I visited the regional health service's limb-fitting centres, which buy by open tender. They want a myoelectric prosthetic hand, right side, adult medium, on a forearm section with its own battery. It stands on a table for assessment and training. The patient steers it with two skin electrodes, or the therapist does through a 3 mm cable from a computer. The hand then comes off and goes onto a patient's trial socket. We would make 100 a year.

What they ask:
- Four fingers and a thumb, each moving under power on its own. Open hand to fist in 1.2 s.
- 12 N at each fingertip, 15 N at the thumb's.
- The thumb meets the fingertips, or the side of the index finger, and stays in either place against 1 N m.
- With the power off, the hand keeps its grip. It carries 45 kg on a 20 mm handle over four fingers, and 25 kg on one.
- A finger that is knocked shut gives way and comes back.
- At most 220 mm from the bottom of the wrist coupling to the longest fingertip, 100 mm across the knuckles, and 1 kg with forearm section and battery.
- It uses their quick-disconnect wrist coupling: 33 mm index ring with twelve radial holes, 26 mm spigot, 34 mm socket, and a four-pole connector for 8 A. The hand turns to any of the twelve places and holds 2 N m there.
- Eight hours and 400 grips on one charge. Their chargers give 12 to 24 V on a 5.5 x 2.1 mm plug. One switch cuts all power.
- Indoor use, under a glove that keeps dirt and water out.
- Their technicians replace a finger without soldering, and worn gripping surfaces on the tips of fingers and thumb without glue.

We have our usual small precision workshop, with suppliers for casting, moulding, printing, sheet metal, springs, gears, machining, coating and circuit boards.

The designer's answer:

**What the loads mean at a knuckle**

The bag sets the strength and the fingertip sets the motor. 45 kg over four fingers is 110 N each. A 20 mm handle against the palm hangs 27 mm in front of the knuckle axle, so each finger must hold 110 x 27 = 3 N m without current. One finger with 25 kg must hold 6.6 N m. Pressing with 12 N at the fingertip takes about 1.3 N m, but from a moving drive.

**Four drives in one palm**

Motors in the forearm would leave the hand light, but only four electrical poles cross the wrist coupling, so no tendon can. Motors in the fingers fail on length: a 13 mm gearmotor is 34 mm long, and the little finger's first link measures 35 mm between its joints. The drives therefore lie in the palm, one behind each finger and in line with it. Knuckles 20 to 21 mm apart leave room for 13 mm motors with ribs between them. From knuckle axle to the back of its small circuit board a drive takes 73.5 mm, and the lowest knuckle is 85 mm above the wrist face.

**Holding a bag with the power off**

A worm wheel at the knuckle would also lock. In a 15.5 mm finger its pitch radius is about 6 mm, and 3 N m would put 500 N on one or two teeth. A lead screw spreads the load over the nut's eleven threads. An M4 x 0.7 screw has a lead angle of 3.6 degrees against a friction angle of about 7, so it locks itself and needs no brake.

The motor is limited to 1.5 A and gives about 88 mN m, which makes 88 / (1.77 x tan 10.6°) = 265 N on the screw. The nut pulls a link that is pinned 5.3 mm beside the screw. Wings on the nut run in a T-slot of the housing and take that tilting moment; their friction costs about 50 N. The remaining 215 N act on a crank pin 8 mm from the axle. The lever is 6.3 mm when open, 8 mm at best and 4.7 mm when shut, so the torque is 1.35, 1.7 and 1.0 N m.

The screw is stainless steel 303, the nut phosphor bronze, and the housing hard-anodised 7075 aluminium with MoS2 grease. A 4 x 9 x 4 mm thrust ball bearing takes the pull. The knuckle turns on two flanged polymer bushes. With the bag they carry 520 N on 2 x 3 x 3 mm, or 29 MPa of their 80. Ball bearings of 3 x 7 x 3 mm would fit, but would dent.

**Fingers that fold when knocked**

A second motor for each middle joint has no room. A rod from a pin on the drive housing crosses to the fingertip and curls it as the knuckle turns.

The drive link has a slot. The screw can only pull the finger shut, and a knock folds an open finger by about 48 degrees without touching the nut. So something else must open it: a double torsion spring of 0.6 mm wire round the middle joint. It gives an estimated 20 N mm at the knuckle against 10 from the finger's weight.

**One motor for the thumb, and two places**

A sixth motor could swing the thumb. With 1.5 A for a finger's motor and 1.43 A for a thumb's, six stalled drives would draw 8.9 A, more than the coupling's 8 A; five draw 7.4 A. So the thumb swings by hand through 68 degrees, and a sprung bolt drops into a seat at each end. Pushing up a pin below the lower lug frees it. 1 N m is 118 N on the bolt, 8.5 mm from the axis.

The fifth gearmotor lies in the thumb's body. Its 1.43 A give 84 mN m, or 250 N on its screw, which pushes a trunnion nut against a fork, 9.5 mm from the pivot: 250 x 9.5 = 2.4 N m, about 1.9 after friction. Two rods curl the tip.

**A wrist that turns and comes off**

Two aluminium cheeks and two straps surround the coupling's socket. One cheek holds a sprung 2.5 mm plunger that enters the index ring. Its knob is pulled 1.7 mm to turn the hand or take it off. 2 N m is 125 N on the plunger.

**Battery, boards and leads**

The palm is full, so a 7.4 V, 2.2 Ah pack lies in the forearm cone, with a power board over it for fuse, charger and electrodes. The electrodes' leads leave the cone through two 3 mm grommets. The rocker switch sits in the live core. The main board lies behind the chassis, with a current-limited bridge for each motor. Each motor's 2 mm lead passes a window in the chassis to a keyed plug. The thumb's lead runs close to the swing axis, through a slot in its hub. No wire enters a finger. Motors, coupling, bearings, bushes, pins, fixing screws and pack are bought.

**A hundred hands a year**

Chassis, drive housings and finger segments are milled from 7075. Castings would still need every bore and groove cut. Each first segment is split lengthwise, so that a cutter reaches its hollow and leaves 1.2 mm walls front and back. The chassis opens toward the palm, so one set-up cuts drive bays and axle grooves. The grooves are as deep as the 3 mm axles, and flat-bottomed caps close them.

Links and rods are laser-cut from 301 spring strip, with drilled eyes. Covers, cone, collar and battery tray are sintered PA12, which needs no mould; the hand's covers have 1.8 mm walls. Fingertip sleeves are pressed silicone, the palm, finger and thumb pads pressed EPDM.

**Building and mending**

Each finger is built with its drive as one unit, laid into the chassis from the palm side, screwed from the back and capped. Palm frame, pad and cover follow, then the mounted thumb, the main board and the back cover.

To change a finger, the technician removes thumb, covers, palm pad and frame, main board and caps. It takes only screwdrivers, keys, plugs and fresh thread lock, but it is a long job. Fingertip sleeves snap over a boss and are held by one screw. The thumb's pad slides in sideways on two ribs, and one screw pins its tongue.

**Against the brief**

- Independent fingers and thumb: met, five drives.
- Standing on a table: met at rest, on a 98 mm foot. But 8.5 x 49 / 255 = 1.6 N sideways at a fingertip tips it over; a wider foot or a clamp is still to be worked out.
- Steering: met by the cable and by the electrodes. These plug into the power board, and each lead has its own grommet in the cone; without an opening there, only the cable could steer the hand on its stand.
- Fist in 1.2 s: 11.25 mm of nut travel at 1,000 rpm takes 0.96 s unloaded. To be tested under a glove.
- 12 N at the fingertip: the tip turns 1.3 times as fast as the open knuckle, so 1,350 / (69 + 1.3 x 30) = 12.5 N, less 0.2 N for the return spring. This is why the fingers' limit is 1.5 A: at the thumb's 1.43 A only 11.7 N would be left. The five drives then take 7.4 A in all. With 0.1 A for the logic, that is all that the three 2.5 A contacts of each pole in the supply plugs may carry. Force and plugs are to be tested.
- 15 N at the thumb: 1,900 / (73 + 2.1 x 24) = 15 N with the thumb wide open, with no margin. To be tested.
- Thumb places: 1 N m is met, with 118 / ((3.15 - 1.7) x 1.3) = 63 MPa, of about 500 that 7075 bears, on the wall of the bolt's seat, where the pin's slot cuts into it. How the thumb meets the fingertips and the index finger's side is to be tested.
- Grip without power: met by the screws.
- 45 kg on four fingers: to be tested. Each thrust bearing sees 110 x 27 / 4.7 = 630 N, near its static rating, and only if the fingers share evenly. The coupling's balls must also help: alone, the plunger's nose would bend at 330 MPa. Soft 303 steel would yield there, at about 240 MPa, so the plunger is of hardened 17-4 PH steel, which yields at about 1,170 MPa.
- 25 kg on one finger: missed. 1,410 N is about twice what the thrust bearing is rated for at rest. A spring behind the bearing must yield above the motor's pull and land the screw's collar on the housing; link, pins and nut have to be worked out for that load. The model that follows has neither this change nor the longer link that a knocked finger needs; both must be made before its release.
- Knocked finger: met for the first 48 degrees from open, where the link's slot ends; missed beyond that. The spring's return is to be tested. A full fold needs a longer link and slot, with the slot at the nut's pin: at the crank pin, the link's free end would run into the finger's rod. This is still to be worked out; the hand may grow into its spare 24 mm.
- Size: met, 196 mm long and about 89 mm wide.
- Mass: met by estimate, 870 g.
- Coupling, twelve places, 2 N m: met, 94 MPa in the plunger's nose. A trial socket must also give 7.4 V, up to 7.5 A and both electrodes' signals on the same four poles; the centres must be asked whether theirs do.
- One charge: 0.74 W for 8 h and 400 grips of 79 J (12 W for 2 s and 55 W for 1 s) take 14.7 of 16.3 Wh. To be tested. A pack that has faded by a tenth falls short, so cells of more capacity must be chosen.
- Charging plug and switch: met, by a 5.5 x 2.1 mm socket, a charger for 12 to 24 V and a 10 A rocker that breaks 7.5 A.
- Indoor use under a glove: not shown. The joints are open and depend on the glove, and only the springs open the fingers against it, with about 10 N mm to spare at the knuckle. Its stiffness must be measured, and the springs sized for it.
- Finger without soldering: met.
- Tip surfaces without glue: met. A bonded pad would miss this on the thumb, so its pad has two ribs, each a 2.5 mm bead on a 1.5 mm neck. They slide sideways into undercut grooves of the tip, which are 2.7 mm holes milled open, and a screw pins the pad's tongue. A pull of 15 N puts 15 / (2 x 1.5 x 17) = 0.3 MPa on the necks, which is little for EPDM. The pad's foot, below the ribs, bends over the edge of the side plate on its way in and then lies free; whether it stays down under the glove is to be tested.

Two more limits stay open. In a fist the fingertips stay an estimated 11 to 16 mm off the palm, so thin rods slip. The centres must be asked how thin a rod they use; the tips may have to curl further. And the motors build grip for about a second; they cannot stall continuously. The processor therefore switches off a stalled motor after that second, as it could burn the wearer. Until the motor has cooled it may not press again, but it is always free to open the grip. A thermal cut-out that works without the processor must be added; it too must leave the motor free to open the grip.

design.py (build123d, millimetres) builds the pieces and their assembly, and ends with product, the parts list, where each made piece names the folder of its shop programs. Its other words: bodies: what moves as one, the first standing still; joins: how the copies of a body hold; joints: a tree, each at 0 in the pose drawn; stops: copies that meet at the end of a range; loops: pins that close a linkage; couples: gears, screws, belts and cables; followers: pushed along until they touch; springs: their two ends; cables: drawn only; order: each copy with the way it comes from, and how far; show: about six seconds of the product at work; yearly: how many are made in a year; spec: the ratings, loads, sizes and flows of such a product; drives: what moves each axis; tools: tool points with their payload. Part 1 of 4:

FILE: design.py
"""Myoelectric right hand with five lead-screw drives, on its forearm cone."""
import functools
import math
from bisect import bisect
from collections import namedtuple
from itertools import accumulate

from build123d import *


# ---------------------------------------------------------------- hand: origin in the wrist face, palm toward -y, thumb toward +x
WRIST_HEIGHT = 80
WRIST_R = 26
KNUCKLE_Y = 4
Finger = namedtuple("Finger", "name x z fan length tip bend")  # knuckle's place, fan, first link, tip link, knuckle angle as it stands
LONG_LINK, SHORT_LINK = 39, 35
LONG_TIP, SHORT_TIP = 46, 39
FINGERS = [Finger("index", 26.5, 88, 0, LONG_LINK, LONG_TIP, 3), Finger("middle", 6, 90.5, 0, LONG_LINK, LONG_TIP, 27),
           Finger("ring", -15, 88.5, -4, LONG_LINK, LONG_TIP, 32), Finger("little", -35.5, 85, -9, SHORT_LINK, SHORT_TIP, 42)]
KNUCKLE_RANGE = 90
OPEN_LEAN, OPEN_CURL = -8, 10  # an open finger leans back from the palm's plane, and its tip forward

# ---------------------------------------------------------------- finger: origin on the knuckle axle, z along it; outlines are (y, z)
FINGER_HALF, FINGER_WALL, FINGER_BACK, FINGER_ROUND = 7.75, 1.8, 7.5, 1.5
HUB_HALF, HUB_GAP, HUB_R, HOLLOW_FROM = 6, 2.7, 4.8, 15.5
SHOULDER_GAP, CRANK_GAP, CRANK_BOSS_R = 2.5, 0.85, 2.4  # bosses hold the crank pin close to the link, so that it works in shear
HUB_TOP = {LONG_LINK: 20, SHORT_LINK: 18}
POST_SWEEP = 13.3  # inside this radius the finger is narrow, and runs between the posts
EAR_R = 7
AXLE_D, AXLE_LENGTH, PIN_D, SPRING_PIN_D = 3, 20, 2, 2.03  # the hole squeezes a coiled pin
BUSH_D, BUSH_LENGTH, BUSH_FLANGE_D, BUSH_FLANGE_T, BUSH_PROUD = 4.5, 3, 7.5, 0.75, 0.1  # flanged plain bush
CRANK_R, CRANK_ANGLE, CRANK_PIN = 8, 138 - OPEN_LEAN, 8  # pin of the drive link
ANCHOR_R, ANCHOR_ANGLE = 5.1, 25  # fixed pin of the coupling rod
TIP_PIN_R, TIP_PIN_ANGLE = 5, 140  # its pin in the tip
ROD_LENGTH = {LONG_LINK: 39.7, SHORT_LINK: 35.8}
ROD_T, ROD_SLOT, ROD_EYE = 1.5, 1.6, 2.25
LINK_LENGTH, LINK_HALF, LINK_GIVE = 13.6, 2.1, 6  # the slot lets a pushed finger fold
RUN, PRESS = 0.04, 0.02  # play of a pin in its eye; interference of pressed pins
FINGER_SCREWS = {LONG_LINK: [(5.4, 18.5), (-4.5, 20), (5.4, 26)], SHORT_LINK: [(5.4, 22), (-4.5, 16.25)]}
FINGER_SCREW_SEAT, FINGER_BOSS_R, FINGER_SKIN = 6.2, 1.75, 1.2
JOINT_BOSS_R, JOINT_HEAD_SEAT, JOINT_SHOULDER, JOINT_THREAD = 5, 6.55, 11, 2.8
PAD_SEAT, PAD_FROM, PAD_LENGTH, PAD_HALF, PAD_T = 6.3, 10, 12, 4.7, 1.5
NOTCH_HALF, WALL_NOTCH, PAD_NOTCH = 1, 1.8, 1  # the link's nose comes here when a push folds the finger
STUD_PITCH, STUD_D, STUD_H = 2, 1.4, 0.45
SPRING_WIRE, SPRING_R, SPRING_PITCH, SPRING_TURNS, SPRING_X = 0.6, 6, 0.62, 3, 3.2
SPRING_BRIDGE, SPRING_CORNER, SPRING_SHIN, SPRING_FOOT, SPRING_KNEE_R, SPRING_KNEE = (-5, 7.2), 0.8, 4, 8.5, 8, 18
SPRING_LEG_ANGLE, SPRING_RIB, RIB_R = -40, 12, 0.8  # where each long leg leaves its coil, and how far along it a rib bears
SPRING_PRELOAD = 48  # degrees that the open finger has wound each coil up by
# The two coils work side by side, 18 N mm a radian: 20 N mm or more at the knuckle against 10 of the finger's weight, and 1020 MPa when shut.
TONGUE_HALF, CORE_HALF, SLEEVE_FROM, TIP_SLIT = 2.6, 5, 7.9, 6.4
SLEEVE_SCREW = (0, 13)
NAIL_Z, NAIL_Y = (12, 19), 5.4  # a boss of the core stands in the window on the sleeve's back
BEAD_AT, BEAD_R = (-6.7, 13), 2.6  # and a bead of the sleeve lies in a groove of the core's front
# z, x0, x1, y0, y1, fullness: the sleeve bends 20 degrees at its false end joint
SLEEVE_ROWS = {LONG_TIP: [(SLEEVE_FROM, -7.6, 7.6, -7.4, 7, 3.2), (14, -7.7, 7.7, -7.6, 7.2, 3.2), (22, -7.4, 7.4, -7.2, 6.6, 3), (30, -7.2, 7.2, -9.3, 4, 2.9), (LONG_TIP, -6.8, 6.8, -13.2, -1.8, 2.7)],
               SHORT_TIP: [(SLEEVE_FROM, -7.6, 7.6, -7.4, 7, 3.2), (13, -7.7, 7.7, -7.6, 7.2, 3.2), (19, -7.4, 7.4, -7.2, 6.6, 3), (26, -7.2, 7.2, -9, 4.1, 2.9), (SHORT_TIP, -6.9, 6.9, -12.4, -0.6, 2.7)]}
SLEEVE_END = (6, "dome")

# ---------------------------------------------------------------- finger drive, in the finger's frame
SCREW_Y, SCREW_D, SCREW_LEAD, SCREW_TIP = -1.5, 4, 0.7, -9
COLLAR_D, COLLAR_T, TANG_T, TANG_SLOT, TANG_DEPTH = 8, 2.5, 1.45, 1.5, 2
THRUST_D, THRUST_W, RACE_W, WASHER_T, END_PLAY = 9, 4, 1.2, 0.5, 0.2  # thrust ball bearing F4-9M
MOTOR_D, MOTOR_LENGTH, GEARHEAD_LENGTH, NOSE_D, NOSE_PITCH, NOSE_LENGTH, SHAFT_D = 13, 34, 14, 10, 0.5, 3, 3
TAG_R, TAG_HOLE, LEAD_PADS_Y, DRIVE_BOARD_T, DRIVE_BOARD_GAP = 4.7, 1, 3.7, 0.8, 1.2
LEAD_PADS_X, LEAD_HOLE = [(k - 2.5) * 1.3 for k in range(6)], 0.6
MOTOR_FACE = -37.5
THRUST_SEAT = MOTOR_FACE + NOSE_LENGTH + END_PLAY + WASHER_T + COLLAR_T + THRUST_W
HOUSING_HALF, HOUSING_NECK_HALF, HOUSING_FRONT, HOUSING_BACK, HOUSING_TOP = 6.2, 5.8, -9, 5.5, -8.6
CHANNEL_END, CHANNEL_TOP, CHANNEL_PLAY, LUG_HALF, LUG_EYE = -25.6, -11.4, 0.05, 2.35, 3.3
HOUSING_SCREWS = [-12.5, -21]
NUT_HALF, NUT_BACK, NUT_PIN_Y, NUT_TOP, NUT_LENGTH = 3.1, 2, -6.8, 2.4, 8
WING_HALF, WING_T, GROOVE_R, GROOVE_RUN_OUT = 4.5, 1.5, 3, 0.8  # the nut's wings run in a T-slot, which keeps the link's tilting moment off the screw
# Screws, nuts and T-slots are packed with MoS2 grease.

# ---------------------------------------------------------------- chassis; outlines are (x, z)
SPLIT_Y, FLOOR_Y, BACK_Y, FOOT_Y = KNUCKLE_Y - AXLE_D / 2, KNUCKLE_Y + HOUSING_BACK, 12.5, -10
CHASSIS_ROUND = 2
SLOT_HALF, SLOT_END, BAY_HALF, BAY_FROM = 6.2, -7, 7.1, -23
ULNAR_EDGE = [(-49.4, 80), (-46.6, 50, 200), (-40.8, 25, 120), (-35.5, 12, 30), (-25, 0, 2.5)]
RADIAL_EDGE = [(25, 0, 2.5), (39.5, 9, 9), (39.5, 46, 60), (38.4, 60, 60)]
Post = namedtuple("Post", "x z fan")
POSTS = [Post(35.55, 88, 0), Post(16.25, 89.25, 0), Post(-4.5, 89.9, -2), Post(-25.3, 87.2, -6.5), Post(-45.4, 83.4, -9)]
POST_TOP, CAP_SCREW_SPAN, CAP_SEATS = 10, 5.4, (-2.4, -1.3)
CAP_HALF, INDEX_CAP_HALF = 3.9, 2.8
CAP_HEIGHTS = [(-13, -6.6), (-6, -6.2), (0, -5.2), (POST_TOP, -3.6)]
Toe = namedtuple("Toe", "side low reach height")  # two caps have a toe that lies over a finger's drive
LITTLE_TOE, RING_TOE, TOE_BACK, TOE_FRONT = Toe(1, -11, 12, 3), Toe(-1, -14, 14, 3), -5.7, -7
FOOT = (-22.5, 16, 7)
TUNNEL_HALF, TUNNEL_H = 3, 5  # way of the wrist lead
WRIST_BOLTS = [(x, y) for x in (-6.5, 6.5) for y in (-5.5, 5.5)]
LEAD_Z, WINDOW_HALF, WINDOW_Z = -74.7, 5.4, (-77, -26)  # each motor's lead passes a window of the chassis
THUMB_WINDOW = (13.75, 18.75, 13, 26.5)  # the thumb's plug passes here

# ---------------------------------------------------------------- main board, behind the chassis
BOARD_Y, BOARD_T, BOARD_X, BOARD_Z, BOARD_CORNER = 14.3, 1.2, (-28, 31), (27, 73), 3
BOARD_SCREWS = [(-23, 69), (16.3, 69), (-20, 40), (16.3, 53)]
DRIVE_SOCKETS = {"index": 25, "middle": 1.4, "ring": -9.4, "little": -20.2}
THUMB_SOCKET_X, SUPPLY_SOCKET_Z, BENCH_SOCKET_Z, BUTTON_AT = 13.2, 56.5, 38.5, (-4, 67)
DRIVE_SOCKET, SUPPLY_SOCKET, BENCH_SOCKET = (5.4, 4.3), (6, 2.9), (4.3, 2.9)  # depth, height
SOCKET_INSET, PLUG_DEPTH = 0.6, 2.5
SWITCH_H, BUTTON_D, BUTTON_PLAY = 2.5, 10, 0.4
# Leads are single PTFE cores in a braid. Motors: two AWG 28 and four AWG 32; supply: six AWG 24 and two AWG 32; main switch: AWG 18.
# The pack has three AWG 24 at each pole; its thermistor's core runs with the black ones.
MOTOR_LEAD_D, SUPPLY_LEAD_D, PACK_LEAD_D, SWITCH_LEAD_D = 2, 3.4, 2.4, 1.7

# ---------------------------------------------------------------- covers; rows are z, x0, x1, y0, y1, fullness, widest line
COVER_WALL, SEAM = 1.8, 0.3
PALM_ROWS = [(z, x0, x1, y, 2 * SPLIT_Y - y, n, SPLIT_Y) for z, x0, x1, y, n in [
    (0, -26, 26, -26, 2.05), (7, -31, 34.5, -25.5, 2.1), (15, -36.4, 39, -24, 2.15), (25, -40.5, 39.5, -21, 2.3), (35, -43.2, 39.5, -16.5, 2.8),
    (45, -45.4, 39.5, -12.4, 3.8), (55, -47, 38.8, -10.4, 5.5), (70, -48.5, 38.4, -9.7, 6), (80, -49.4, 38.4, -9.2, 6)]]
BACK_ROWS = [(z, x0, x1, 2 * BACK_Y - y, y, n, BACK_Y) for z, x0, x1, y, n in [
    (0, -22.8, 22.8, 26, 1.8), (8, -29, 32, 25.8, 2), (16, -34, 37, 25.5, 2.3), (27, -38, 37.4, 25, 2.7), (50, -43, 37, 24.2, 3), (70, -45, 36.3, 22.7, 3), (85, -45, 36.3, 21.5, 3)]]
BACK_END = (9, "flat")
FRAME_TOP = [(45, 74.3), (18.3, 76.2), (13.7, 77.6), (-2.1, 78.6), (-6.3, 75.7), (-21.6, 74.8), (-26.2, 73), (-55, 70.2)]
STRIP_EDGE = [(-24, -1), (-27.6, 5), (-29, 14), (-32.5, 25), (-36.5, 37.2)]
COVER_TOP = [(11.5, 44.8), (45, 44.8)]
PALM_WINDOW = [(-36, 30, 0.5), (-32, 8.5, 0.5), (-23.5, 8.5, 1.5), (-24, 30, 1.5)]
PALM_PAD = [(-44, 68.6, 2.5), (-36, 38, 1), (32.6, 49.4, 1), (32.6, 71.4, 3), (15.5, 73.3, 3), (11.3, 75, 3), (-3.7, 76.2, 3), (-7.8, 73.6, 3), (-24, 72.8, 3), (-27.7, 71, 3)]
PALM_PAD_Y, PALM_PAD_T, RIDGE_H = -10, 2, 0.9
RIDGE_CENTRE, RIDGE_PITCH, RIDGE_STRETCH, RIDGES = (16.8, 48.9), 2.3, 1.32, 18
PAD_SCREWS, PAD_WEB, PAD_SQUEEZE = [(-35.2, 65.8), (24.7, 68.5)], 1, 0.2  # each screw's head clamps a web of the rubber
PAD_PEGS, PEG_D, PEG_BARB, PEG_HEAD = [(-24, 44.5), (4, 49.5), (28, 53), (-4.5, 72)], 2.5, 0.55, 1.4  # they button into the frame
FRAME_SCREWS, FRAME_SCREW_SEAT = [(-43.3, 65.8), (-3.7, 66), (16.3, 62)], -5.5
FLANGE_SCREWS, FLANGE_Y, FLANGE_T, FLANGE_SEAT = [(-30, 34.4), (-4.5, 39.2), (-23.8, 11.7)], -8.8, 4.6, -10.8
HEEL_SCREWS = [(-20, 4.2), (13, 2.6)]
BACK_SCREWS, BACK_SCREW_SEAT = [(-25, 77), (16.3, 78), (-12, 9.3), (16.3, 9.3)], 15.7
EDGE_SCREW, EDGE_SCREW_SEAT = (-40.3, 37.3), 14

# ---------------------------------------------------------------- thumb bracket: origin on the swing axis, x outward; outlines are (x, z)
SWING_AT, SWING_LATERAL, SWING_RANGE = (18.5, -17), 25, 68
LOWER_LUG, UPPER_LUG, LUG_R, LOWER_LUG_R = (5, 10.45), (38.05, 44.5), 6.5, 12.4
SPINE_X, SPINE_FRONT = (33.6, 39.5), -4.6
MOUNT_SCREWS = [(36.3, z) for z in (18, 29, 40)]
SWING_PIN_D, SWING_PIN_LENGTH = 4, 12
# The swing is locked at both ends by a sprung bolt; pushing up the pin under the lower lug frees it.
STOP_R, STOP_PIN_D, STOP_PIN_LENGTH = 8.5, 1.5, 16
BOLT_D, BOLT_NOSE_D, BOLT_NOSE, BOLT_HEAD, BOLT_STEM_D, BOLT_LIFT, BOLT_BORE, BOLT_PLAY = 3.95, 3.15, 1.5, 3.5, 2.5, 1.9, 4.2, 0.05
DETENT_SPRING_D, DETENT_WIRE, DETENT_SPRING_LENGTH, DETENT_FREE, DETENT_COILS = 3.7, 0.4, 5.2, 6.8, 4  # 2.8 N as fitted, 6 N lifted
MAGNET_AT, SENSOR_AT, SENSOR_D, SENSOR_LENGTH = (-2.3, 6.2), (15.6, 40.6), 3, 5
BRACKET_Z, BRACKET_HALF, BRACKET_REAR = (11, 37.5), 8.4, -4.5
PLATE_T, PLATE_ROUND, PLATE_POCKET, PLATE_SEAT = 3, 1.5, 1.2, 10.1
PIVOT_SEAT, THUMB_SHOULDER, THUMB_THREAD = 10.6, 20, 2
BRACKET_SCREWS = {-1: [(0.5, 33.6), (-1, 28.2), (0.4, 19.6), (3.8, 14.8), (-2, 14.3)], 1: [(0.5, 34.4), (0, 26), (0.4, 15)]}
THUMB_PIVOT, THUMB_LEAN, THUMB_RANGE = (14, 26), 33.5, (-8, 37)
FORK_GAP, FORK_HALF, FORK_ROOT, FORK_R, HUB_TOE, LEAD_SLOT = 2.85, 4.45, 8.2, 4, (11.3, 20), 2.2

# ---------------------------------------------------------------- thumb: origin on its base pivot, z along it, x toward its back
THUMB_LINK, THUMB_HALF, THUMB_ROUND, THUMB_FRONT = 49, 8.2, 3, -4.6
THUMB_DRIVE_X, THUMB_MOTOR_FACE, THUMB_BLOCK_LENGTH, THUMB_BLOCK_WIDE, THUMB_COLLAR_T, THUMB_SCREW_TIP = 9.5, 18.4, 10.7, 8, 1.5, -7
TRUNNION_D, TRUNNION_HALF, BARREL_D = 3, 6.2, 7
THUMB_SCREWS, THUMB_SCREW_SEAT = [(16.2, 0.5), (12.6, 58.1)], 6
CHIP_ROOM, LEAD_ROOM, THUMB_SKIN = 1.8, 2.9, 0.9  # over the drive board, and in front of its lead
MOTOR_LOCK = (12.2, 41)
THUMB_ANCHOR_R, THUMB_ANCHOR_ANGLE, THUMB_TIP_PIN_R, THUMB_TIP_PIN_ANGLE = 8.5, -11.5, 5.5, 165
THUMB_ROD_T, THUMB_ROD_HOLE, THUMB_STUD_D, THUMB_ROD_EYE = 1, 2.5, 2.42, 2.3
RIB_PAD_FROM, RIB_PITCH, RIBS, RIB_PAD_HALF, RIB_CRESTS, RIB_DEPTH = 14.5, 1.9, 18, 5.2, (1.5, 3.6), 0.7
TIP_PLATE = [(1.3, 1, 8.7), (0, 23, 4.3)]
TIP_SCREWS, THUMB_PAD_SCREW = [(0, 16.6), (0, 21.8)], (6.6, 38.4)
THUMB_TIP_ROWS = [(13, -8.6, 8.6, -5.5, 14.5, 3.3), (20, -9.3, 9.3, -8.2, 16.5, 3.3), (24, -9.3, 9.3, -7.9, 16.5, 3.3), (46, -9.2, 9.2, -4.8, 18.8, 3)]
THUMB_TIP_END = (18, "dome")
TIP_NOTCH, TIP_NOTCH_FLOOR = ((10.5, 25.4), (18, 31.4), 1.05), 7.4  # on each flank, at the root of the nail
THUMB_PAD_SEAM = [(-4.6, 10), (-4.6, 24, 22), (8.5, 47)]
THUMB_PAD_RIBS, THUMB_BEAD_R, THUMB_NECK_R = [((0.8, 29.5), (-1.8, 31)), ((3.4, 34), (0.8, 35.5))], 1.25, 0.75  # each a bead on a neck, clear of the side plates
THUMB_TONGUE, THUMB_TONGUE_R, THUMB_TONGUE_SEAT, THUMB_PAD_PLAY = (3.5, 40.2), 2.7, 5, 0.1

WRIST_CLICKS = 12
WRIST_PLATE_T, WRIST_BORE = 6.5, 12
RING_D, RING_T, SPIGOT_D, SOCKET_D, COAX_D = 33, 8.5, 26, 34, 9  # quick-disconnect coupling
RING_RAMP, BALL_GROOVE = (1.45, 1.75), (-16.8, 0.7, 1.25)  # its lead-in for the plunger; height, depth and radius of the groove for its ball lock
CHEEK_Z, CHEEK_FACE, CHEEK_REACH, PLUNGER_Z = (-21, -6.8), 18.5, 26, -10.4
CHEEK_BOLTS = [(21, -6), (21, 6)]
STRAP_SCREWS, STRAP_T, STRAP_LOBE, STRAP_SEAT = [(17.3, -10), (11.6, -17.8)], 3, 3.1, 1.8
CREASE_Z, CREASE_HALF, CREASE_R, CREASE_DEPTH = -13.5, 13, 0.8, 0.4
KNOB_D, KNOB_LENGTH, KNOB_ROUND, KNOB_NECK_D, KNOB_NECK = 7, 4.8, 1.5, 4.5, 1.8
# The wrist is locked by a plunger in one of the ring's twelve holes; pulling the knob frees it.
PLUNGER_D, PLUNGER_NOSE, PLUNGER_HEAD_D, PLUNGER_HEAD, CLICK_DEPTH, PLUNGER_PULL = 2.5, 1.8, 4.95, 1.7, 1.3, 1.7
KNOB_THREAD, KNOB_SHANK, KNOB_RELIEF = 2, 2.6, 1
BASE_R, BASE_T, SOCKET_BOLT_R = 26.5, 4, 15
COLLAR_FOOT, COLLAR_R = -32, (30, 28.6)
CONE = [(49, 0), (47, 14), (43, 29), (39.5, 38), (35.5, 44.3), (30.5, WRIST_HEIGHT + COLLAR_FOOT)]
CONE_WALL, NECK_R, DECK_T = 2.5, 25.5, 5
CONE_SCREW, CONE_SCREW_SEAT, TRAY_POST_Y, TRAY_T = (17.5, 36.5), 30, (21, 26.7), 3
BATTERY, JACK_Z, JACK_FACE, JACK_TURN = (68, 37, 19), 13, 46, -40
ROCKER_BODY, ROCKER_BEZEL, ROCKER_FACE, ROCKER_PANEL, ROCKER_TABS = (19, 13, 13), (21, 15, 2), 44, 2, (3.5, 7)  # snap-in rocker switch for a 19.2 x 13.2 opening

# ---------------------------------------------------------------- power board, on two posts over the battery
POWER_HALF, POWER_Z, POWER_TURN, POWER_T, POWER_SCREWS = (17, 28), 24.5, -25, 1.6, [(0, -25), (0, 25)]
PACK_SOCKET_Y, WRIST_SOCKET_Y, CHARGE_SOCKET_Y, ELECTRODE_SOCKETS_X = -3, -1, 17, (-8.5, 8.5)
SWITCH_EYELETS, EYELET_D = [(-13.5, 21), (-8, 21)], 1.4
EXIT_Z, EXIT_FACE, EXIT_TURNS = 20, 44, [POWER_TURN + 168, POWER_TURN + 192]  # the electrodes' leads leave the cone here

X, Y, Z = Vector(1, 0, 0), Vector(0, 1, 0), Vector(0, 0, 1)
PITCH = {1.6: 0.35, 2: 0.4, 2.5: 0.45, 3: 0.5, 4: 0.7}


# ================================================================ sketches
def polar(r, angle, about=(0, 0)):
    return about[0] + r * math.cos(math.radians(angle)), about[1] + r * math.sin(math.radians(angle))


def bearing_of(p, about=(0, 0)):
    return math.degrees(math.atan2(p[1] - about[1], p[0] - about[0]))


def turned(p, angle, about=(0, 0)):
    return polar(math.hypot(*p), bearing_of(p) + angle, about)


def disc(x, y, r):
    return Face(Wire.make_circle(r)).moved(Pos(x, y))


def belt(wheels):
    """The face inside a belt laid counter-clockwise round wheels (x, y, r); a negative r presses it in, no r is a corner."""
    wheels = [(Vector(w[0], w[1]), w[2] if len(w) > 2 else 0) for w in wheels]
    runs = []
    for (a, ra), (b, rb) in zip(wheels, wheels[1:] + wheels[:1]):
        way = (b - a).normalized().rotate(Axis.Z, -math.degrees(math.asin(max(-1, min(1, (rb - ra) / (b - a).length)))))
        runs.append((a + way.cross(Z) * ra, b + way.cross(Z) * rb, way))
    edges = []
    for (start, end, way), following in zip(runs, runs[1:] + runs[:1]):
        if (end - start).length > 1e-5:
            edges.append(Edge.make_line(start, end))
        if (following[0] - end).length > 1e-5:
            edges.append(Edge.make_tangent_arc(end, way, following[0]))
    return Face(Wire(edges))


def outline(corners):
    """The face inside corners (x, y) or (x, y, radius)."""
    points = [Vector(c[0], c[1]) for c in corners]
    if sum(a.cross(b).Z for a, b in zip(points, points[1:] + points[:1])) < 0:
        return outline(corners[::-1])
    wheels = []
    for k, corner in enumerate(corners):
        r = corner[2] if len(corner) > 2 else 0
        u, v = (points[k - 1] - points[k]).normalized(), (points[(k + 1) % len(points)] - points[k]).normalized()
        centre = points[k] + (u + v) * (r / u.cross(v).length) if r else points[k]
        wheels.append((centre.X, centre.Y, math.copysign(r, v.cross(u).Z)))
    return belt(wheels)


def box(x0, x1, y0, y1, r=0):
    return outline([(x0, y0, r), (x1, y0, r), (x1, y1, r), (x0, y1, r)])


def slot(a, b, r):
    return belt([(*a, r), (*b, r)])


# ================================================================ features
SIDES = {"x": (Plane.YZ, X), "y": (Plane.XZ, Y), "z": (Plane.XY, Z)}


def slab(sketch, axis, start, end, mode=Mode.ADD):
    """Extrudes a sketch along an axis: on x it is (y, z), on y (x, z), on z (x, y)."""
    plane, way = SIDES[axis]
    return extrude([Pos(way * start) * (plane * f) for f in sketch.faces()], amount=end - start, dir=way, mode=mode)


def pocket(sketch, axis, start, end):
    slab(sketch, axis, start, end, Mode.SUBTRACT)


def spin(corners, mode=Mode.ADD):
    """Revolves an outline (r, z) about z."""
    return revolve(Plane.XZ * outline(corners), Axis.Z, mode=mode)


def round_off(part, axis, level, r):
    """Rounds the rim of the face that lies at a level along an axis."""
    way = SIDES[axis][1]
    faces = [f for f in part.faces().filter_by(GeomType.PLANE) if abs(f.normal_at().dot(way)) > 0.999 and abs(f.center().dot(way) - level) < 1e-4]
    fillet([e for f in faces for e in f.outer_wire().edges()], r)


# kind: drill, ream, tap, seat (flat-bottomed) or sink; at: its mouth; way: into the metal
Bore = namedtuple("Bore", "kind d at way depth through pitch", defaults=(False, None))
LEAD_IN, DRILL_POINT, TAP_RUN_OUT = 0.3, 140, 2.5


def bore_profile(h):
    r, point = h.d / 2, math.tan(math.radians(90 - DRILL_POINT / 2))
    if h.kind == "sink":
        return [(r, 0), (0, r)]
    mouth = [(r + LEAD_IN, 0), (r, LEAD_IN)] if h.kind == "ream" else [(r, 0)]
    if h.through or h.kind == "seat":
        return [*mouth, (r, h.depth), (0, h.depth)]
    if h.kind == "tap":
        pitch = h.pitch or PITCH[h.d]
        core, end = r - pitch / 2, h.depth + TAP_RUN_OUT * pitch
        return [*mouth, (r, h.depth), (core, h.depth), (core, end), (0, end + core * point)]
    return [*mouth, (r, h.depth), (0, h.depth + r * point)]


def bore(holes):
    for h in holes:
        place = Plane(origin=h.at, z_dir=h.way)
        revolve(place * (Plane.XZ * outline([(0, 0), *bore_profile(h)])), Axis(h.at, h.way), mode=Mode.SUBTRACT)


def toward(at, way):
    """Places a part so that its -z, a screw's shank, points this way."""
    return Plane(origin=at, z_dir=-Vector(way)).location


def place_of(frame, *p):
    return tuple((frame * Pos(*p)).position)


def way_of(frame, way):
    return tuple((frame * Pos(way)).position - frame.position)


# ================================================================ lofts
UPRIGHT = Plane(origin=(0, 0, 0), x_dir=Z, z_dir=Y)  # rows run up z, are wide in x and high in y


def section(x, y0, y1, z0, z1, n, mid, side):
    """The outline across a loft at x. n: 2 an ellipse, 3 full, 6 nearly square. side: 1 or -1 for one half."""
    y, half, edges = (y0 + y1) / 2, (y1 - y0) / 2, []
    for high in (z1 - mid, z0 - mid):
        turns = [k * math.pi / 400 for k in range(401)]
        rise = [abs(math.sin(t)) ** (2 / n) if 0 < k < 400 else 0 for k, t in enumerate(turns)]
        fine = [Vector(x, y + half * math.copysign(abs(math.cos(t)) ** (2 / n), math.cos(t)), mid + high * r) for t, r in zip(turns, rise)]
        run = [0, *accumulate((b - a).length for a, b in zip(fine, fine[1:]))]
        spots = [(bisect(run, s := run[-1] * k / 16) - 1, s) for k in range(1, 16)]
        points = [fine[0], *(fine[i] + (fine[i + 1] - fine[i]) * ((s - run[i]) / (run[i + 1] - run[i])) for i, s in spots), fine[-1]]
        ways = [Vector(0, 0, way * high).normalized() * (run[-1] / 16) for way in (1, -1)]
        edges.append(Edge.make_spline(points, ways, parameters=list(range(17)), scale=False))
    return Wire([edges[side < 0], Edge.make_line((x, y0, mid), (x, y1, mid))] if side else edges)


def closing(before, row, depth, how):
    """Rows that close a loft's end over depth: a dome, or flat with a round edge."""
    x, y0, y1, z0, z1, n, mid = row
    y, lean, out = (y0 + y1) / 2, (mid - before[6]) / (x - before[0]), []
    for f in (1, 0.99, 0.97, 0.93, 0.87, 0.8, 0.7, 0.6, 0.5, 0.4, 0.3, 0.2, 0.12):
        k, edge = (f, 0) if how == "dome" else (1, depth * (1 - f))
        back = depth * (1 - math.sqrt(1 - f * f))
        centre = mid - lean * back
        out.append((x - back, y + (y0 - y) * k + edge, y + (y1 - y) * k - edge, centre + (z0 - mid) * k + edge, centre + (z1 - mid) * k - edge, n, centre))
    return out


def even(rows, count=22):
    """Rows at even steps, on curves through the given ones that never overshoot them."""
    steps = [math.hypot(b[0] - a[0], max(abs(v - u) for u, v in zip(a[1:5], b[1:5]))) for a, b in zip(rows, rows[1:])]
    rates = [[(v - u) / h for u, v in zip(a, b)] for a, b, h in zip(rows, rows[1:], steps)]
    slopes = [rates[0], *([2 * p * q / (p + q) if p * q > 0 else 0 for p, q in zip(a, b)] for a, b in zip(rates, rates[1:])), rates[-1]]
    out = []
    for i in range(count):
        s, k = i * sum(steps) / (count - 1), 0
        while k < len(steps) - 1 and s > steps[k]:
            s, k = s - steps[k], k + 1
        t, h = s / steps[k], steps[k]
        out.append([(1 + 2 * t) * (1 - t) ** 2 * a + t * (1 - t) ** 2 * h * p + t * t * (3 - 2 * t) * b + t * t * (t - 1) * h * q for a, b, p, q in zip(rows[k], rows[k + 1], slopes[k], slopes[k + 1])])
    return out


def laid(rows, wall=0.0, end=None):
    rows = [(*r[:6], r[6] if len(r) > 6 else (r[3] + r[4]) / 2) for r in rows]
    if wall:
        near = [(rows[max(k - 1, 0)], rows[min(k + 1, len(rows) - 1)]) for k in range(len(rows))]
        rows = [(r[0], *(r[i] + wall * math.hypot(1, (b[i] - a[i]) / (b[0] - a[0])) * (1 if i % 2 else -1) for i in range(1, 5)), *r[5:]) for r, (a, b) in zip(rows, near)]
        rows = [(rows[0][0] - 1, *rows[0][1:]), *rows[1:-1], (rows[-1][0] + (-wall if end else 1), *rows[-1][1:])]
    return even(rows[:-1] + closing(*rows[-2:], end[0] - wall, end[1]) if end else rows)


def body(rows, wall=0.0, end=None, side=0, at=UPRIGHT):
    """A smooth solid through rows; with wall, the room inside it, which runs past its open ends."""
    return Solid.make_loft([at * section(*r[:6], r[6] - side * bool(wall), side) for r in laid(rows, wall, end)])


def stud_places(half, start, end):
    """Staggered rows (across, along) of gripping studs."""
    step, across = STUD_PITCH * math.sin(math.radians(60)), int(half / STUD_PITCH)
    return [((i - row % 2 / 2) * STUD_PITCH, start + row * step) for row in range(int((end - start) / step) + 1) for i in range(-across + row % 2, across + 1)]


def stud(at, way, root=0.6):
    """A stud on a face at that point; its root lies under the face."""
    lean = 0.45
    return Solid.make_cone(STUD_D / 2 + lean * root / 4, STUD_D / 2 - lean * STUD_H, STUD_H + root, Plane(origin=Vector(at) - way * root, z_dir=way))


def skin_point(solid, at, way):
    """Where a ray from far away along -way meets a solid."""
    return max((p for p, _ in solid.find_intersection_points(Axis(at, way))), key=way.dot)


# ================================================================ fingers
CRANK = polar(CRANK_R, CRANK_ANGLE)
ANCHOR = polar(ANCHOR_R, ANCHOR_ANGLE)
TIP_PIN = polar(TIP_PIN_R, TIP_PIN_ANGLE)
SPRING_REST = turned((SPRING_R, -SPRING_RIB), SPRING_LEG_ANGLE)


def bush_bores(at, inward, wall):
    """The seat of a flanged bush, and the recess of its flange."""
    recess = BUSH_FLANGE_T - BUSH_PROUD
    return [Bore("seat", BUSH_FLANGE_D + 0.1, at, inward, recess), Bore("ream", BUSH_D, Vector(at) + inward * recess, inward, wall - recess, True)]


def finger_half_holes(length, side):
    """side -1: the half toward the little finger, with the screw heads; 1: the half toward the thumb, with the threads. Axle, crank pin and joint screw line the two up."""
    inward = X * -side
    holes = [*bush_bores((side * HUB_HALF, 0, 0), inward, HUB_HALF - SHOULDER_GAP), Bore("ream", PIN_D + RUN, (side * CRANK_GAP, *CRANK), -inward, CRANK_PIN / 2 + 0.1 - CRANK_GAP)]
    if side < 0:
        holes += [Bore("seat", 5.2, (-FINGER_HALF, 0, length), inward, FINGER_HALF - JOINT_HEAD_SEAT), Bore("ream", AXLE_D, (-JOINT_HEAD_SEAT, 0, length), inward, JOINT_HEAD_SEAT - HUB_GAP, True)]
        for y, z in FINGER_SCREWS[length]:
            holes += [Bore("seat", 3.4, (-FINGER_HALF, y, z), inward, FINGER_HALF - FINGER_SCREW_SEAT), Bore("drill", 1.7, (-FINGER_SCREW_SEAT, y, z), inward, FINGER_SCREW_SEAT, True)]
    else:
        holes += [Bore("seat", AXLE_D, (HUB_GAP, 0, length), X, JOINT_SHOULDER - JOINT_HEAD_SEAT - HUB_GAP), Bore("tap", 2, (HUB_GAP, 0, length), X, FINGER_HALF - HUB_GAP, True)]
        holes += [Bore("tap", 1.6, (0, y, z), X, 4.4) for y, z in FINGER_SCREWS[length]]
    return holes


def finger_wall(y, start, end, screws):
    """The back or front wall of a finger half, with a boss for each screw."""
    inward = -math.copysign(1, y)
    inner = y + inward * FINGER_SKIN
    corners = [(y, end), (y, start), (inner, start)]
    for centre, z in screws:
        nose = centre + inward * FINGER_BOSS_R
        r = min(1.55, abs(nose - inner) - 1.05)
        corners += [(inner, z - FINGER_BOSS_R, 1.05), (nose, z - FINGER_BOSS_R, r), (nose, z + FINGER_BOSS_R, r), (inner, z + FINGER_BOSS_R, 1.05)]
    return outline([*corners, (inner, end)])


def finger_half(length, side):
    inner, waist = FINGER_HALF - FINGER_WALL, FINGER_BACK - EAR_R
    upper = [(waist, length - 9, EAR_R), (0, length, EAR_R), (-waist, length - 9, EAR_R)]
    shell = belt([(0, 0, -POST_SWEEP), (FINGER_BACK - 2, 14.3, 2), *upper, (2 - FINGER_BACK, 14.3, 2)])
    hub = belt([(0, 0, HUB_R), (FINGER_BACK - 4, 11, 4), (FINGER_BACK, HUB_TOP[length]), (-FINGER_BACK, HUB_TOP[length]), (-FINGER_BACK - 3, 9.6, -3), (*CRANK, CRANK_BOSS_R)])
    hollow = box(-2.5, 3.5, HOLLOW_FROM, length, 2)
    recess = box(-12, -PAD_SEAT, PAD_FROM - 0.2, length, 1.1)
    back = finger_wall(FINGER_BACK, HOLLOW_FROM - 1, length - 9, [p for p in FINGER_SCREWS[length] if p[0] > 0])
    front = finger_wall(-PAD_SEAT, PAD_FROM, PAD_FROM + PAD_LENGTH + 1.5, [p for p in FINGER_SCREWS[length] if p[0] < 0])
    nose = polar(SPRING_WIRE / 2 + RIB_R, SPRING_LEG_ANGLE, (SPRING_REST[0], length + SPRING_REST[1]))
    rib = slot(nose, (FINGER_BACK - 2, nose[1]), RIB_R)
    with BuildPart() as half:
        slab(shell, "x", side * inner, side * FINGER_HALF)
        round_off(half, "x", side * FINGER_HALF, FINGER_ROUND)
        slab(hub - hollow, "x", side * HUB_GAP, side * HUB_HALF)
        slab(belt([(0, 0, LUG_EYE), (*CRANK, CRANK_BOSS_R)]), "x", side * SHOULDER_GAP, side * HUB_GAP)
        slab(disc(*CRANK, CRANK_BOSS_R), "x", side * CRANK_GAP, side * SHOULDER_GAP)
        pocket(recess, "x", 0, side * (PAD_HALF + 0.2))
        pocket(box(-2.5, 3.5, 5.5, HOLLOW_FROM - 1.5, 2), "x", 0, side * (PAD_HALF + 0.2))  # lightens it
        slab(back + front, "x", 0, side * HUB_HALF)
        pocket(box(-FINGER_BACK, 0, PAD_FROM, PAD_FROM + WALL_NOTCH), "x", 0, side * NOTCH_HALF)
        slab(rib, "x", side * 1.1, side * HUB_HALF)  # rest of the return spring
        slab(disc(0, length, JOINT_BOSS_R), "x", side * HUB_GAP, side * HUB_HALF)
        bore(finger_half_holes(length, side))
    return half.part


def make_finger_outer():
    return finger_half(LONG_LINK, -1)


def make_finger_inner():
    return finger_half(LONG_LINK, 1)


def make_short_finger_outer():
    return finger_half(SHORT_LINK, -1)


def make_short_finger_inner():
    return finger_half(SHORT_LINK, 1)


def make_finger_pad():
    with BuildPart() as pad:
        slab(box(-PAD_HALF, PAD_HALF, 0, PAD_LENGTH, 0.8) - box(-NOTCH_HALF, NOTCH_HALF, -1, PAD_NOTCH, 0.3), "y", 0, -PAD_T)
        add([stud((x, -PAD_T, z), -Y, 0.3) for x, z in stud_places(PAD_HALF, 1.4, PAD_LENGTH - 1) if abs(x) < PAD_HALF - 1 and math.hypot(x, z) > 2 * PAD_NOTCH])
    return pad.part


CORE_HOLES = [Bore("ream", AXLE_D + RUN, (-TONGUE_HALF, 0, 0), X, 2 * TONGUE_HALF, True), Bore("ream", PIN_D, (-TONGUE_HALF, *TIP_PIN), X, 2 * TONGUE_HALF, True),
              Bore("tap", 1.6, (-CORE_HALF, *SLEEVE_SCREW), X, 4.6)]


def core_outline(tip):
    return belt([(0, 0, 4.5), (2.4, 8, 2), (0.6, tip / 2 - 2, 2.6), (-2.9, tip - 8, 1.8), (-7.7, SLEEVE_FROM - 0.4, -3), (*TIP_PIN, 2.3)]) - disc(*BEAD_AT, BEAD_R)


def nail_boss():
    """Square toward the joint, where it holds the sleeve; a ramp toward the tip."""
    low, high = NAIL_Z
    return outline([(0, low), (NAIL_Y, low, 0.3), (NAIL_Y, low + 2, 1), (3, high), (0, high)])


def tip_core(tip):
    with BuildPart() as core:
        slab(core_outline(tip), "x", -CORE_HALF, CORE_HALF)
        slab(nail_boss(), "x", -TONGUE_HALF, TONGUE_HALF)
        for side in (-1, 1):
            pocket(box(-9, 9, -6, SLEEVE_FROM), "x", side * TONGUE_HALF, side * CORE_HALF)
        pocket(box(-9, 9, -6, TIP_SLIT), "x", -ROD_SLOT / 2, ROD_SLOT / 2)
        bore(CORE_HOLES)
    return core.part


def make_tip_core():
    return tip_core(LONG_TIP)


def make_short_tip_core():
    return tip_core(SHORT_TIP)


SLEEVE_HOLE = Bore("seat", 3.3, (-10, *SLEEVE_SCREW), X, 10 - CORE_HALF)


@functools.cache
def sleeve_skin(tip):
    skin = body(SLEEVE_ROWS[tip], end=SLEEVE_END)
    with BuildPart() as studded:
        add(skin)
        add([stud(skin_point(skin, (x, 0, z), -Y), -Y) for x, z in stud_places(4, SLEEVE_FROM + 1.5, tip - 11)])
    return studded.part


def tip_sleeve(tip):
    with BuildPart() as sleeve:
        add(sleeve_skin(tip))
        pocket(core_outline(tip), "x", -CORE_HALF, CORE_HALF)
        pocket(box(0, 10, *NAIL_Z), "x", -TONGUE_HALF, TONGUE_HALF)
        bore([SLEEVE_HOLE])
    return sleeve.part


def make_tip_sleeve():
    return tip_sleeve(LONG_TIP)


def make_short_tip_sleeve():
    return tip_sleeve(SHORT_TIP)


def rod_outline(length):
    """Its hook passes behind the knuckle axle when the finger is shut."""
    return belt([(0, 0, ROD_EYE), (0.3, 6, 3.8), (9.8, 17.5, -8), (5.4, length - 5.2, -4), (0, length, ROD_EYE), (-5.1, length - 5.2, -4), (2.3, 14, 3), (-2.1, 5.9, -3.1)])


def flat_link(sketch, t, eyes, eye_d):
    with BuildPart() as link:
        slab(sketch, "z", 0, t)
        bore([Bore("drill", eye_d, (*eye, t), -Z, t, True) for eye in eyes])
    return link.part


def make_coupling_rod():
    return flat_link(rod_outline(ROD_LENGTH[LONG_LINK]), ROD_T, [(0, 0), (0, ROD_LENGTH[LONG_LINK])], PIN_D + RUN)


def make_short_coupling_rod():
    return flat_link(rod_outline(ROD_LENGTH[SHORT_LINK]), ROD_T, [(0, 0), (0, ROD_LENGTH[SHORT_LINK])], PIN_D + RUN)


def make_drive_link():
    play = 0.1
    give = slot((0, LINK_LENGTH - LINK_GIVE), (0, LINK_LENGTH - play), PIN_D / 2 + play)
    return flat_link(slot((0, 0), (0, LINK_LENGTH), LINK_HALF) - give, ROD_T, [(0, 0)], PIN_D + RUN)


SPRING_REACH = math.hypot(*SPRING_BRIDGE)
SPRING_TOE = math.sqrt(SPRING_REACH ** 2 - SPRING_R ** 2) - SPRING_CORNER
SPRING_TOE_ANGLE = bearing_of(SPRING_BRIDGE) - math.degrees(math.acos(SPRING_R / SPRING_REACH))  # where the short legs leave the coils
SPRING_FREE_WRAP = 360 * SPRING_TURNS + SPRING_TOE_ANGLE - SPRING_LEG_ANGLE + OPEN_CURL - SPRING_PRELOAD


def spring_wrap(f):
    return 360 * SPRING_TURNS + SPRING_TOE_ANGLE - SPRING_LEG_ANGLE + linkage(f, f.bend).curl


def return_spring(f):
    """A double torsion spring on the bosses of the middle joint: its long legs lean together in an open V, and its bridge presses the tip open."""
    wrap, (dx, dz), r = spring_wrap(f), polar(1, SPRING_KNEE), SPRING_WIRE / 2
    outer, leg_way, toe_way = SPRING_X + SPRING_PITCH * wrap / 360, Vector(0, *polar(1, SPRING_LEG_ANGLE - 90)), Vector(0, *polar(1, SPRING_LEG_ANGLE + wrap + 90))
    paths, toes = [], []
    for side in (-1, 1):
        start, end = Vector(side * outer, *polar(SPRING_R, SPRING_LEG_ANGLE)), Vector(side * SPRING_X, *polar(SPRING_R, SPRING_LEG_ANGLE + wrap))
        shin, toe = start + leg_way * SPRING_SHIN, end + toe_way * SPRING_TOE
        knee = shin + (X * side * (dx - 1) + leg_way * dz) * SPRING_KNEE_R
        paths.append([Edge.make_line(start, shin), Edge.make_tangent_arc(shin, leg_way, knee), Edge.make_line(knee, knee + (leg_way * dx - X * side * dz) * SPRING_FOOT)])
        toes.append([Edge.make_line(end, toe), Edge.make_tangent_arc(toe, toe_way, toe + (toe_way - X * side) * SPRING_CORNER)])
    paths.append([*toes[0], Edge.make_line(toes[0][1] @ 1, toes[1][1] @ 1), *toes[1][::-1]])
    with BuildPart() as spring:
        for side in (-1, 1):
            slab(disc(0, 0, SPRING_R + r + 0.03) - disc(0, 0, SPRING_R - r - 0.03), "x", side * (SPRING_X - r - 0.03), side * (outer + r + 0.03))
        for path in paths:
            sweep(Plane(origin=path[0] @ 0, z_dir=path[0] % 0) * disc(0, 0, r), Wire(path))
    return spring.part


def make_index_spring():
    return return_spring(FINGERS[0])


def make_middle_spring():
    return return_spring(FINGERS[1])


def make_ring_spring():
    return return_spring(FINGERS[2])


def make_little_spring():
    return return_spring(FINGERS[3])


# ================================================================ finger drive
def motor_bores(at, depth, wall):
    """The gearmotor's nose thread, the seat of the thrust bearing and the lead screw's journal."""
    return [Bore("seat", THRUST_D + 0.05, at, Z, depth), Bore("seat", NOSE_D - NOSE_PITCH, at, Z, NOSE_LENGTH + 2),
            Bore("tap", NOSE_D, at, Z, NOSE_LENGTH + 0.8, True, NOSE_PITCH), Bore("ream", SCREW_D + 0.05, Vector(at) + Z * depth, Z, wall, True)]


CHANNEL_FLOOR = NUT_BACK + CHANNEL_PLAY
GROOVE_HALF, GROOVE_FRONT, GROOVE_END = WING_HALF + 2 * CHANNEL_PLAY, NUT_BACK - WING_T - CHANNEL_PLAY, CHANNEL_END - GROOVE_RUN_OUT
NUT_ENTRY = CHANNEL_TOP + CHANNEL_PLAY + NUT_LENGTH - NUT_TOP
HOUSING_HOLES = [Bore("ream", AXLE_D - PRESS, (-LUG_HALF, 0, 0), X, 2 * LUG_HALF, True), Bore("ream", PIN_D, (-LUG_HALF, *ANCHOR), X, 2 * LUG_HALF, True),
                 *(Bore("tap", 2, (0, CHANNEL_FLOOR, z), Y, HOUSING_BACK - CHANNEL_FLOOR, True) for z in HOUSING_SCREWS),
                 *motor_bores((0, SCREW_Y, MOTOR_FACE), THRUST_SEAT - MOTOR_FACE, CHANNEL_END - THRUST_SEAT)]
LUG_SLIT = -2.7


def make_drive_housing():
    lug = belt([(CHANNEL_FLOOR, HOUSING_TOP), (HOUSING_BACK, HOUSING_TOP), (HOUSING_BACK + 3, -4.9, -3), (*ANCHOR, 2.3), (0, 0, LUG_EYE), (CHANNEL_FLOOR - 2.1, -5.5, -2.1)])
    with BuildPart() as housing:
        slab(box(HOUSING_FRONT, HOUSING_BACK, MOTOR_FACE, CHANNEL_END), "x", -HOUSING_HALF, HOUSING_HALF)
        slab(box(HOUSING_FRONT, HOUSING_BACK, CHANNEL_END, CHANNEL_TOP) + box(CHANNEL_FLOOR, HOUSING_BACK, CHANNEL_TOP, HOUSING_TOP), "x", -HOUSING_NECK_HALF, HOUSING_NECK_HALF)
        slab(lug, "x", -LUG_HALF, LUG_HALF)
        pocket(box(-NUT_HALF - CHANNEL_PLAY, NUT_HALF + CHANNEL_PLAY, CHANNEL_END, HOUSING_TOP + 2, 1.6), "y", HOUSING_FRONT, CHANNEL_FLOOR)
        pocket(box(-GROOVE_HALF, GROOVE_HALF, GROOVE_END, CHANNEL_TOP + GROOVE_R + 1, GROOVE_R), "y", GROOVE_FRONT, CHANNEL_FLOOR)
        pocket(box(HOUSING_FRONT, CHANNEL_FLOOR, HOUSING_TOP, -LUG_EYE), "x", -LUG_HALF, LUG_HALF)  # the nut goes in here, over the slot's mouth
        pocket(box(-5, 9, LUG_SLIT, 6), "x", -ROD_SLOT / 2, ROD_SLOT / 2)
        bore(HOUSING_HOLES)
    return housing.part


NUT_FRONT, NUT_SLIT = NUT_PIN_Y - 2.2, NUT_PIN_Y + LINK_HALF + 0.25
NUT_HOLES = [Bore("ream", PIN_D, (-NUT_HALF, NUT_PIN_Y, 0), X, 2 * NUT_HALF, True), Bore("tap", SCREW_D, (0, SCREW_Y, NUT_TOP), -Z, NUT_LENGTH, True, SCREW_LEAD)]


def make_drive_nut():
    low = NUT_TOP - NUT_LENGTH
    wing = [(WING_HALF - 0.6, low, 1), (WING_HALF, low + 1.15, 2), (WING_HALF, NUT_TOP, 0.5)]
    with BuildPart() as nut:
        slab(box(-NUT_HALF, NUT_HALF, low, NUT_TOP, 1.5), "y", NUT_FRONT, NUT_BACK)
        slab(outline(wing + [(-x, z, r) for x, z, r in wing[::-1]]), "y", NUT_BACK - WING_T, NUT_BACK)
        pocket(box(NUT_FRONT, NUT_SLIT, -NUT_LENGTH, NUT_LENGTH), "x", -ROD_SLOT / 2, ROD_SLOT / 2)
        bore(NUT_HOLES)
    return nut.part


# Lead screws stand on the gearmotor's face: (slotted end, collar from, collar to, start of thread, tip)
FINGER_SCREW_END = NOSE_LENGTH + END_PLAY + WASHER_T
LEAD_SCREW = (FINGER_SCREW_END, FINGER_SCREW_END, FINGER_SCREW_END + COLLAR_T, CHANNEL_END - MOTOR_FACE, SCREW_TIP - MOTOR_FACE)
THUMB_LEAD_SCREW = (FINGER_SCREW_END, NOSE_LENGTH + THRUST_W, NOSE_LENGTH + THRUST_W + THUMB_COLLAR_T, THUMB_BLOCK_LENGTH + 0.3, THUMB_MOTOR_FACE - THUMB_SCREW_TIP)


def lead_screw_profile(end, low, high, thread, tip):
    r, hub = SCREW_D / 2, [(SCREW_D / 2, end), (SCREW_D / 2, low)] if low > end else []
    return [(0, end), *hub, (COLLAR_D / 2, low), (COLLAR_D / 2, high), (r, high), (r, tip - 0.6), (r - 0.6, tip), (0, tip)]


def lead_screw(sizes):
    with BuildPart() as screw:
        spin(lead_screw_profile(*sizes))
        pocket(box(-COLLAR_D, COLLAR_D, -TANG_SLOT / 2, TANG_SLOT / 2), "z", sizes[0], sizes[0] + TANG_DEPTH)
    return screw.part


def make_lead_screw():
    return lead_screw(LEAD_SCREW)


def make_thumb_lead_screw():
    return lead_screw(THUMB_LEAD_SCREW)


def make_drive_board():
    with BuildPart() as board:
        slab(disc(0, 0, MOTOR_D / 2), "z", 0, DRIVE_BOARD_T)
        bore([Bore("drill", TAG_HOLE, (x, 0, 0), Z, DRIVE_BOARD_T, True) for x in (-TAG_R, TAG_R)])
        bore([Bore("drill", LEAD_HOLE, (x, LEAD_PADS_Y, 0), Z, DRIVE_BOARD_T, True) for x in LEAD_PADS_X])
    return board.part


# ================================================================ chassis and knuckles
def in_finger(f, sketch):
    """A sketch (x, z) of a finger's frame, in the palm's."""
    return Pos(f.x, f.z) * Rot(0, 0, -f.fan) * sketch


def on_finger(f, x, z):
    return turned((x, z), -f.fan, (f.x, f.z))


def at_depth(p, y):
    return p[0], y, p[1]


CAP_SCREWS = [on_finger(post, 0, z) for post in POSTS for z in (-CAP_SCREW_SPAN, CAP_SCREW_SPAN)]
MOUNT_SCREW_SEAT = 9.5

CHASSIS_HOLES = [
    *(Bore("tap", 2, at_depth(p, SPLIT_Y), Y, 5) for p in CAP_SCREWS + FRAME_SCREWS),
    *(Bore("tap", 2, at_depth(p, FOOT_Y), Y, 5) for p in HEEL_SCREWS),
    *(Bore("tap", 2, at_depth(p, BOARD_Y), -Y, 4.8, p[1] < 45) for p in BOARD_SCREWS),
    *(Bore("tap", 2, at_depth(p, BACK_Y), -Y, *((4.6, False) if p[1] > 30 else (BACK_Y - FLOOR_Y, True))) for p in [*BACK_SCREWS, EDGE_SCREW]),
    *(Bore(kind, d, at_depth(on_finger(f, 0, z), BACK_Y), -Y, BACK_Y - FLOOR_Y, True) for f in FINGERS for z in HOUSING_SCREWS for kind, d in (("drill", 2.2), ("sink", 4.5))),
    *(Bore("drill", 2.7, at_depth(p, BACK_Y), -Y, BACK_Y - SPLIT_Y, True) for p in MOUNT_SCREWS),
    *(Bore("seat", 4.8, at_depth(p, BACK_Y), -Y, BACK_Y - MOUNT_SCREW_SEAT) for p in MOUNT_SCREWS),
    *(Bore("tap", 3, (*p, 0), Z, FOOT[2], True) for p in WRIST_BOLTS)]


@functools.cache
def chassis_outline():
    """Up the thumb's edge, over the five posts and down the little finger's edge."""
    corners = list(RADIAL_EDGE)
    for k, f in enumerate(FINGERS):
        (before, top), (after, next_top) = [(post, turned((post.x - f.x, post.z - f.z), f.fan)[1] + POST_TOP) for post in POSTS[k:k + 2]]
        r = INDEX_CAP_HALF - 0.05 if k == 0 else CAP_HALF - 0.2
        if k == 0:
            corners.append((RADIAL_EDGE[-1][0], before.z + POST_TOP, r))
        corners += [(*on_finger(f, SLOT_HALF, top), r), (*on_finger(f, SLOT_HALF, SLOT_END), 2.1), (*on_finger(f, -SLOT_HALF, SLOT_END), 2.1), (*on_finger(f, -SLOT_HALF, next_top), CAP_HALF - 0.2)]
    corners += [(*on_finger(after, -CAP_HALF, POST_TOP), CAP_HALF - 0.2), (*on_finger(after, -CAP_HALF, -4), 30)]
    tunnel = [(-TUNNEL_HALF, 0, 2.1), (-TUNNEL_HALF, TUNNEL_H, 2.2), (TUNNEL_HALF, TUNNEL_H, 2.2), (TUNNEL_HALF, 0, 2.1)]
    return outline(corners + ULNAR_EDGE[1:] + tunnel)


def drive_bays():
    """The room of the four drives; ribs run down between them from the posts."""
    index, little = FINGERS[0], FINGERS[-1]
    corners = [(FOOT[0], FOOT[2], 2.1), (index.x + 1, FOOT[2], 3), (index.x + BAY_HALF, FOOT[2] + 5, 3)]
    for k, f in enumerate(FINGERS):
        ends = [(-46, -46), (-48, -34), (-32, -28), (-24.5, -60)][k]  # where the ribs on its two sides end
        right = [(BAY_HALF, ends[0], 1.2), (BAY_HALF, BAY_FROM, 3), (SLOT_HALF, BAY_FROM + 2, 3)][k == 0:] if ends[0] < BAY_FROM - 3 else [(SLOT_HALF, ends[0] + 2, 1.2)]
        left = [(-SLOT_HALF, BAY_FROM + 2, 3), (-BAY_HALF, BAY_FROM, 3), (-BAY_HALF, ends[1], 1.2)]
        for x, z, r in [*right, (SLOT_HALF, 16, 0), (-SLOT_HALF, 16, 0), *left[:2 if f is little else 3]]:
            corners.append((*on_finger(f, x, z), r))
    return outline(corners + [(*on_finger(little, -BAY_HALF, LEAD_Z - 3), 2.1)])


def make_chassis():
    with BuildPart() as chassis:
        slab(chassis_outline(), "y", SPLIT_Y, BACK_Y)
        round_off(chassis, "y", BACK_Y, CHASSIS_ROUND)
        pocket(drive_bays(), "y", SPLIT_Y, FLOOR_Y)
        slab(box(FOOT[0], FOOT[1], 0, FOOT[2], 1) & chassis_outline(), "y", FOOT_Y, SPLIT_Y)
        for f in FINGERS:
            pocket(in_finger(f, box(-AXLE_LENGTH / 2 - 1.1, AXLE_LENGTH / 2 + 1.1, -AXLE_D / 2, AXLE_D / 2, 1.05)), "y", SPLIT_Y, SPLIT_Y + AXLE_D)
            pocket(in_finger(f, box(-WINDOW_HALF, WINDOW_HALF, *WINDOW_Z, 3.2)), "y", FLOOR_Y, BACK_Y)
        pocket(box(*THUMB_WINDOW, 2.1), "y", FLOOR_Y, BACK_Y)
        for p in BOARD_SCREWS:
            slab(disc(*p, 2.3), "y", BACK_Y, BOARD_Y)
        bore(CHASSIS_HOLES)
    return chassis.part


CAP_HOLES = [Bore(kind, d, (0, y, z), Y, depth, kind == "drill") for z, seat in zip((-CAP_SCREW_SPAN, CAP_SCREW_SPAN), CAP_SEATS)
             for kind, d, y, depth in (("seat", 4.2, -7, seat + 7), ("drill", 2.2, seat, SPLIT_Y - seat))]


def cap_skin(half, start=CAP_HEIGHTS[0][0]):
    rows = [(start, CAP_HEIGHTS[0][1]), *CAP_HEIGHTS[1:]]
    return body([(z, -half, half, y, 2 * SPLIT_Y - y, 4.5, SPLIT_Y) for z, y in rows], end=(4.5, "dome"), side=-1)


def toed_cap_skin(toe):
    side, low, reach, height = toe
    with BuildPart() as cap:
        add(cap_skin(CAP_HALF, low))
        slab(outline([(0, low), (side * reach, low), (side * (reach - 1.5), low + height - 0.8, 1.5), (side * CAP_HALF, low + height), (0, low + height)]), "y", TOE_BACK, TOE_FRONT)
        slab(box(0, side * CAP_HALF, low, low + height), "y", TOE_BACK, SPLIT_Y)
    return cap.part


def knuckle_cap(skin):
    """Clamps the ends of one or two knuckle axles into their grooves."""
    with BuildPart() as cap:
        add(skin)
        bore(CAP_HOLES)
    return cap.part


def make_knuckle_cap():
    return knuckle_cap(cap_skin(CAP_HALF))


def make_index_cap():
    return knuckle_cap(cap_skin(INDEX_CAP_HALF))


def make_ring_cap():
    return knuckle_cap(toed_cap_skin(RING_TOE))


def make_little_cap():
    return knuckle_cap(toed_cap_skin(LITTLE_TOE))
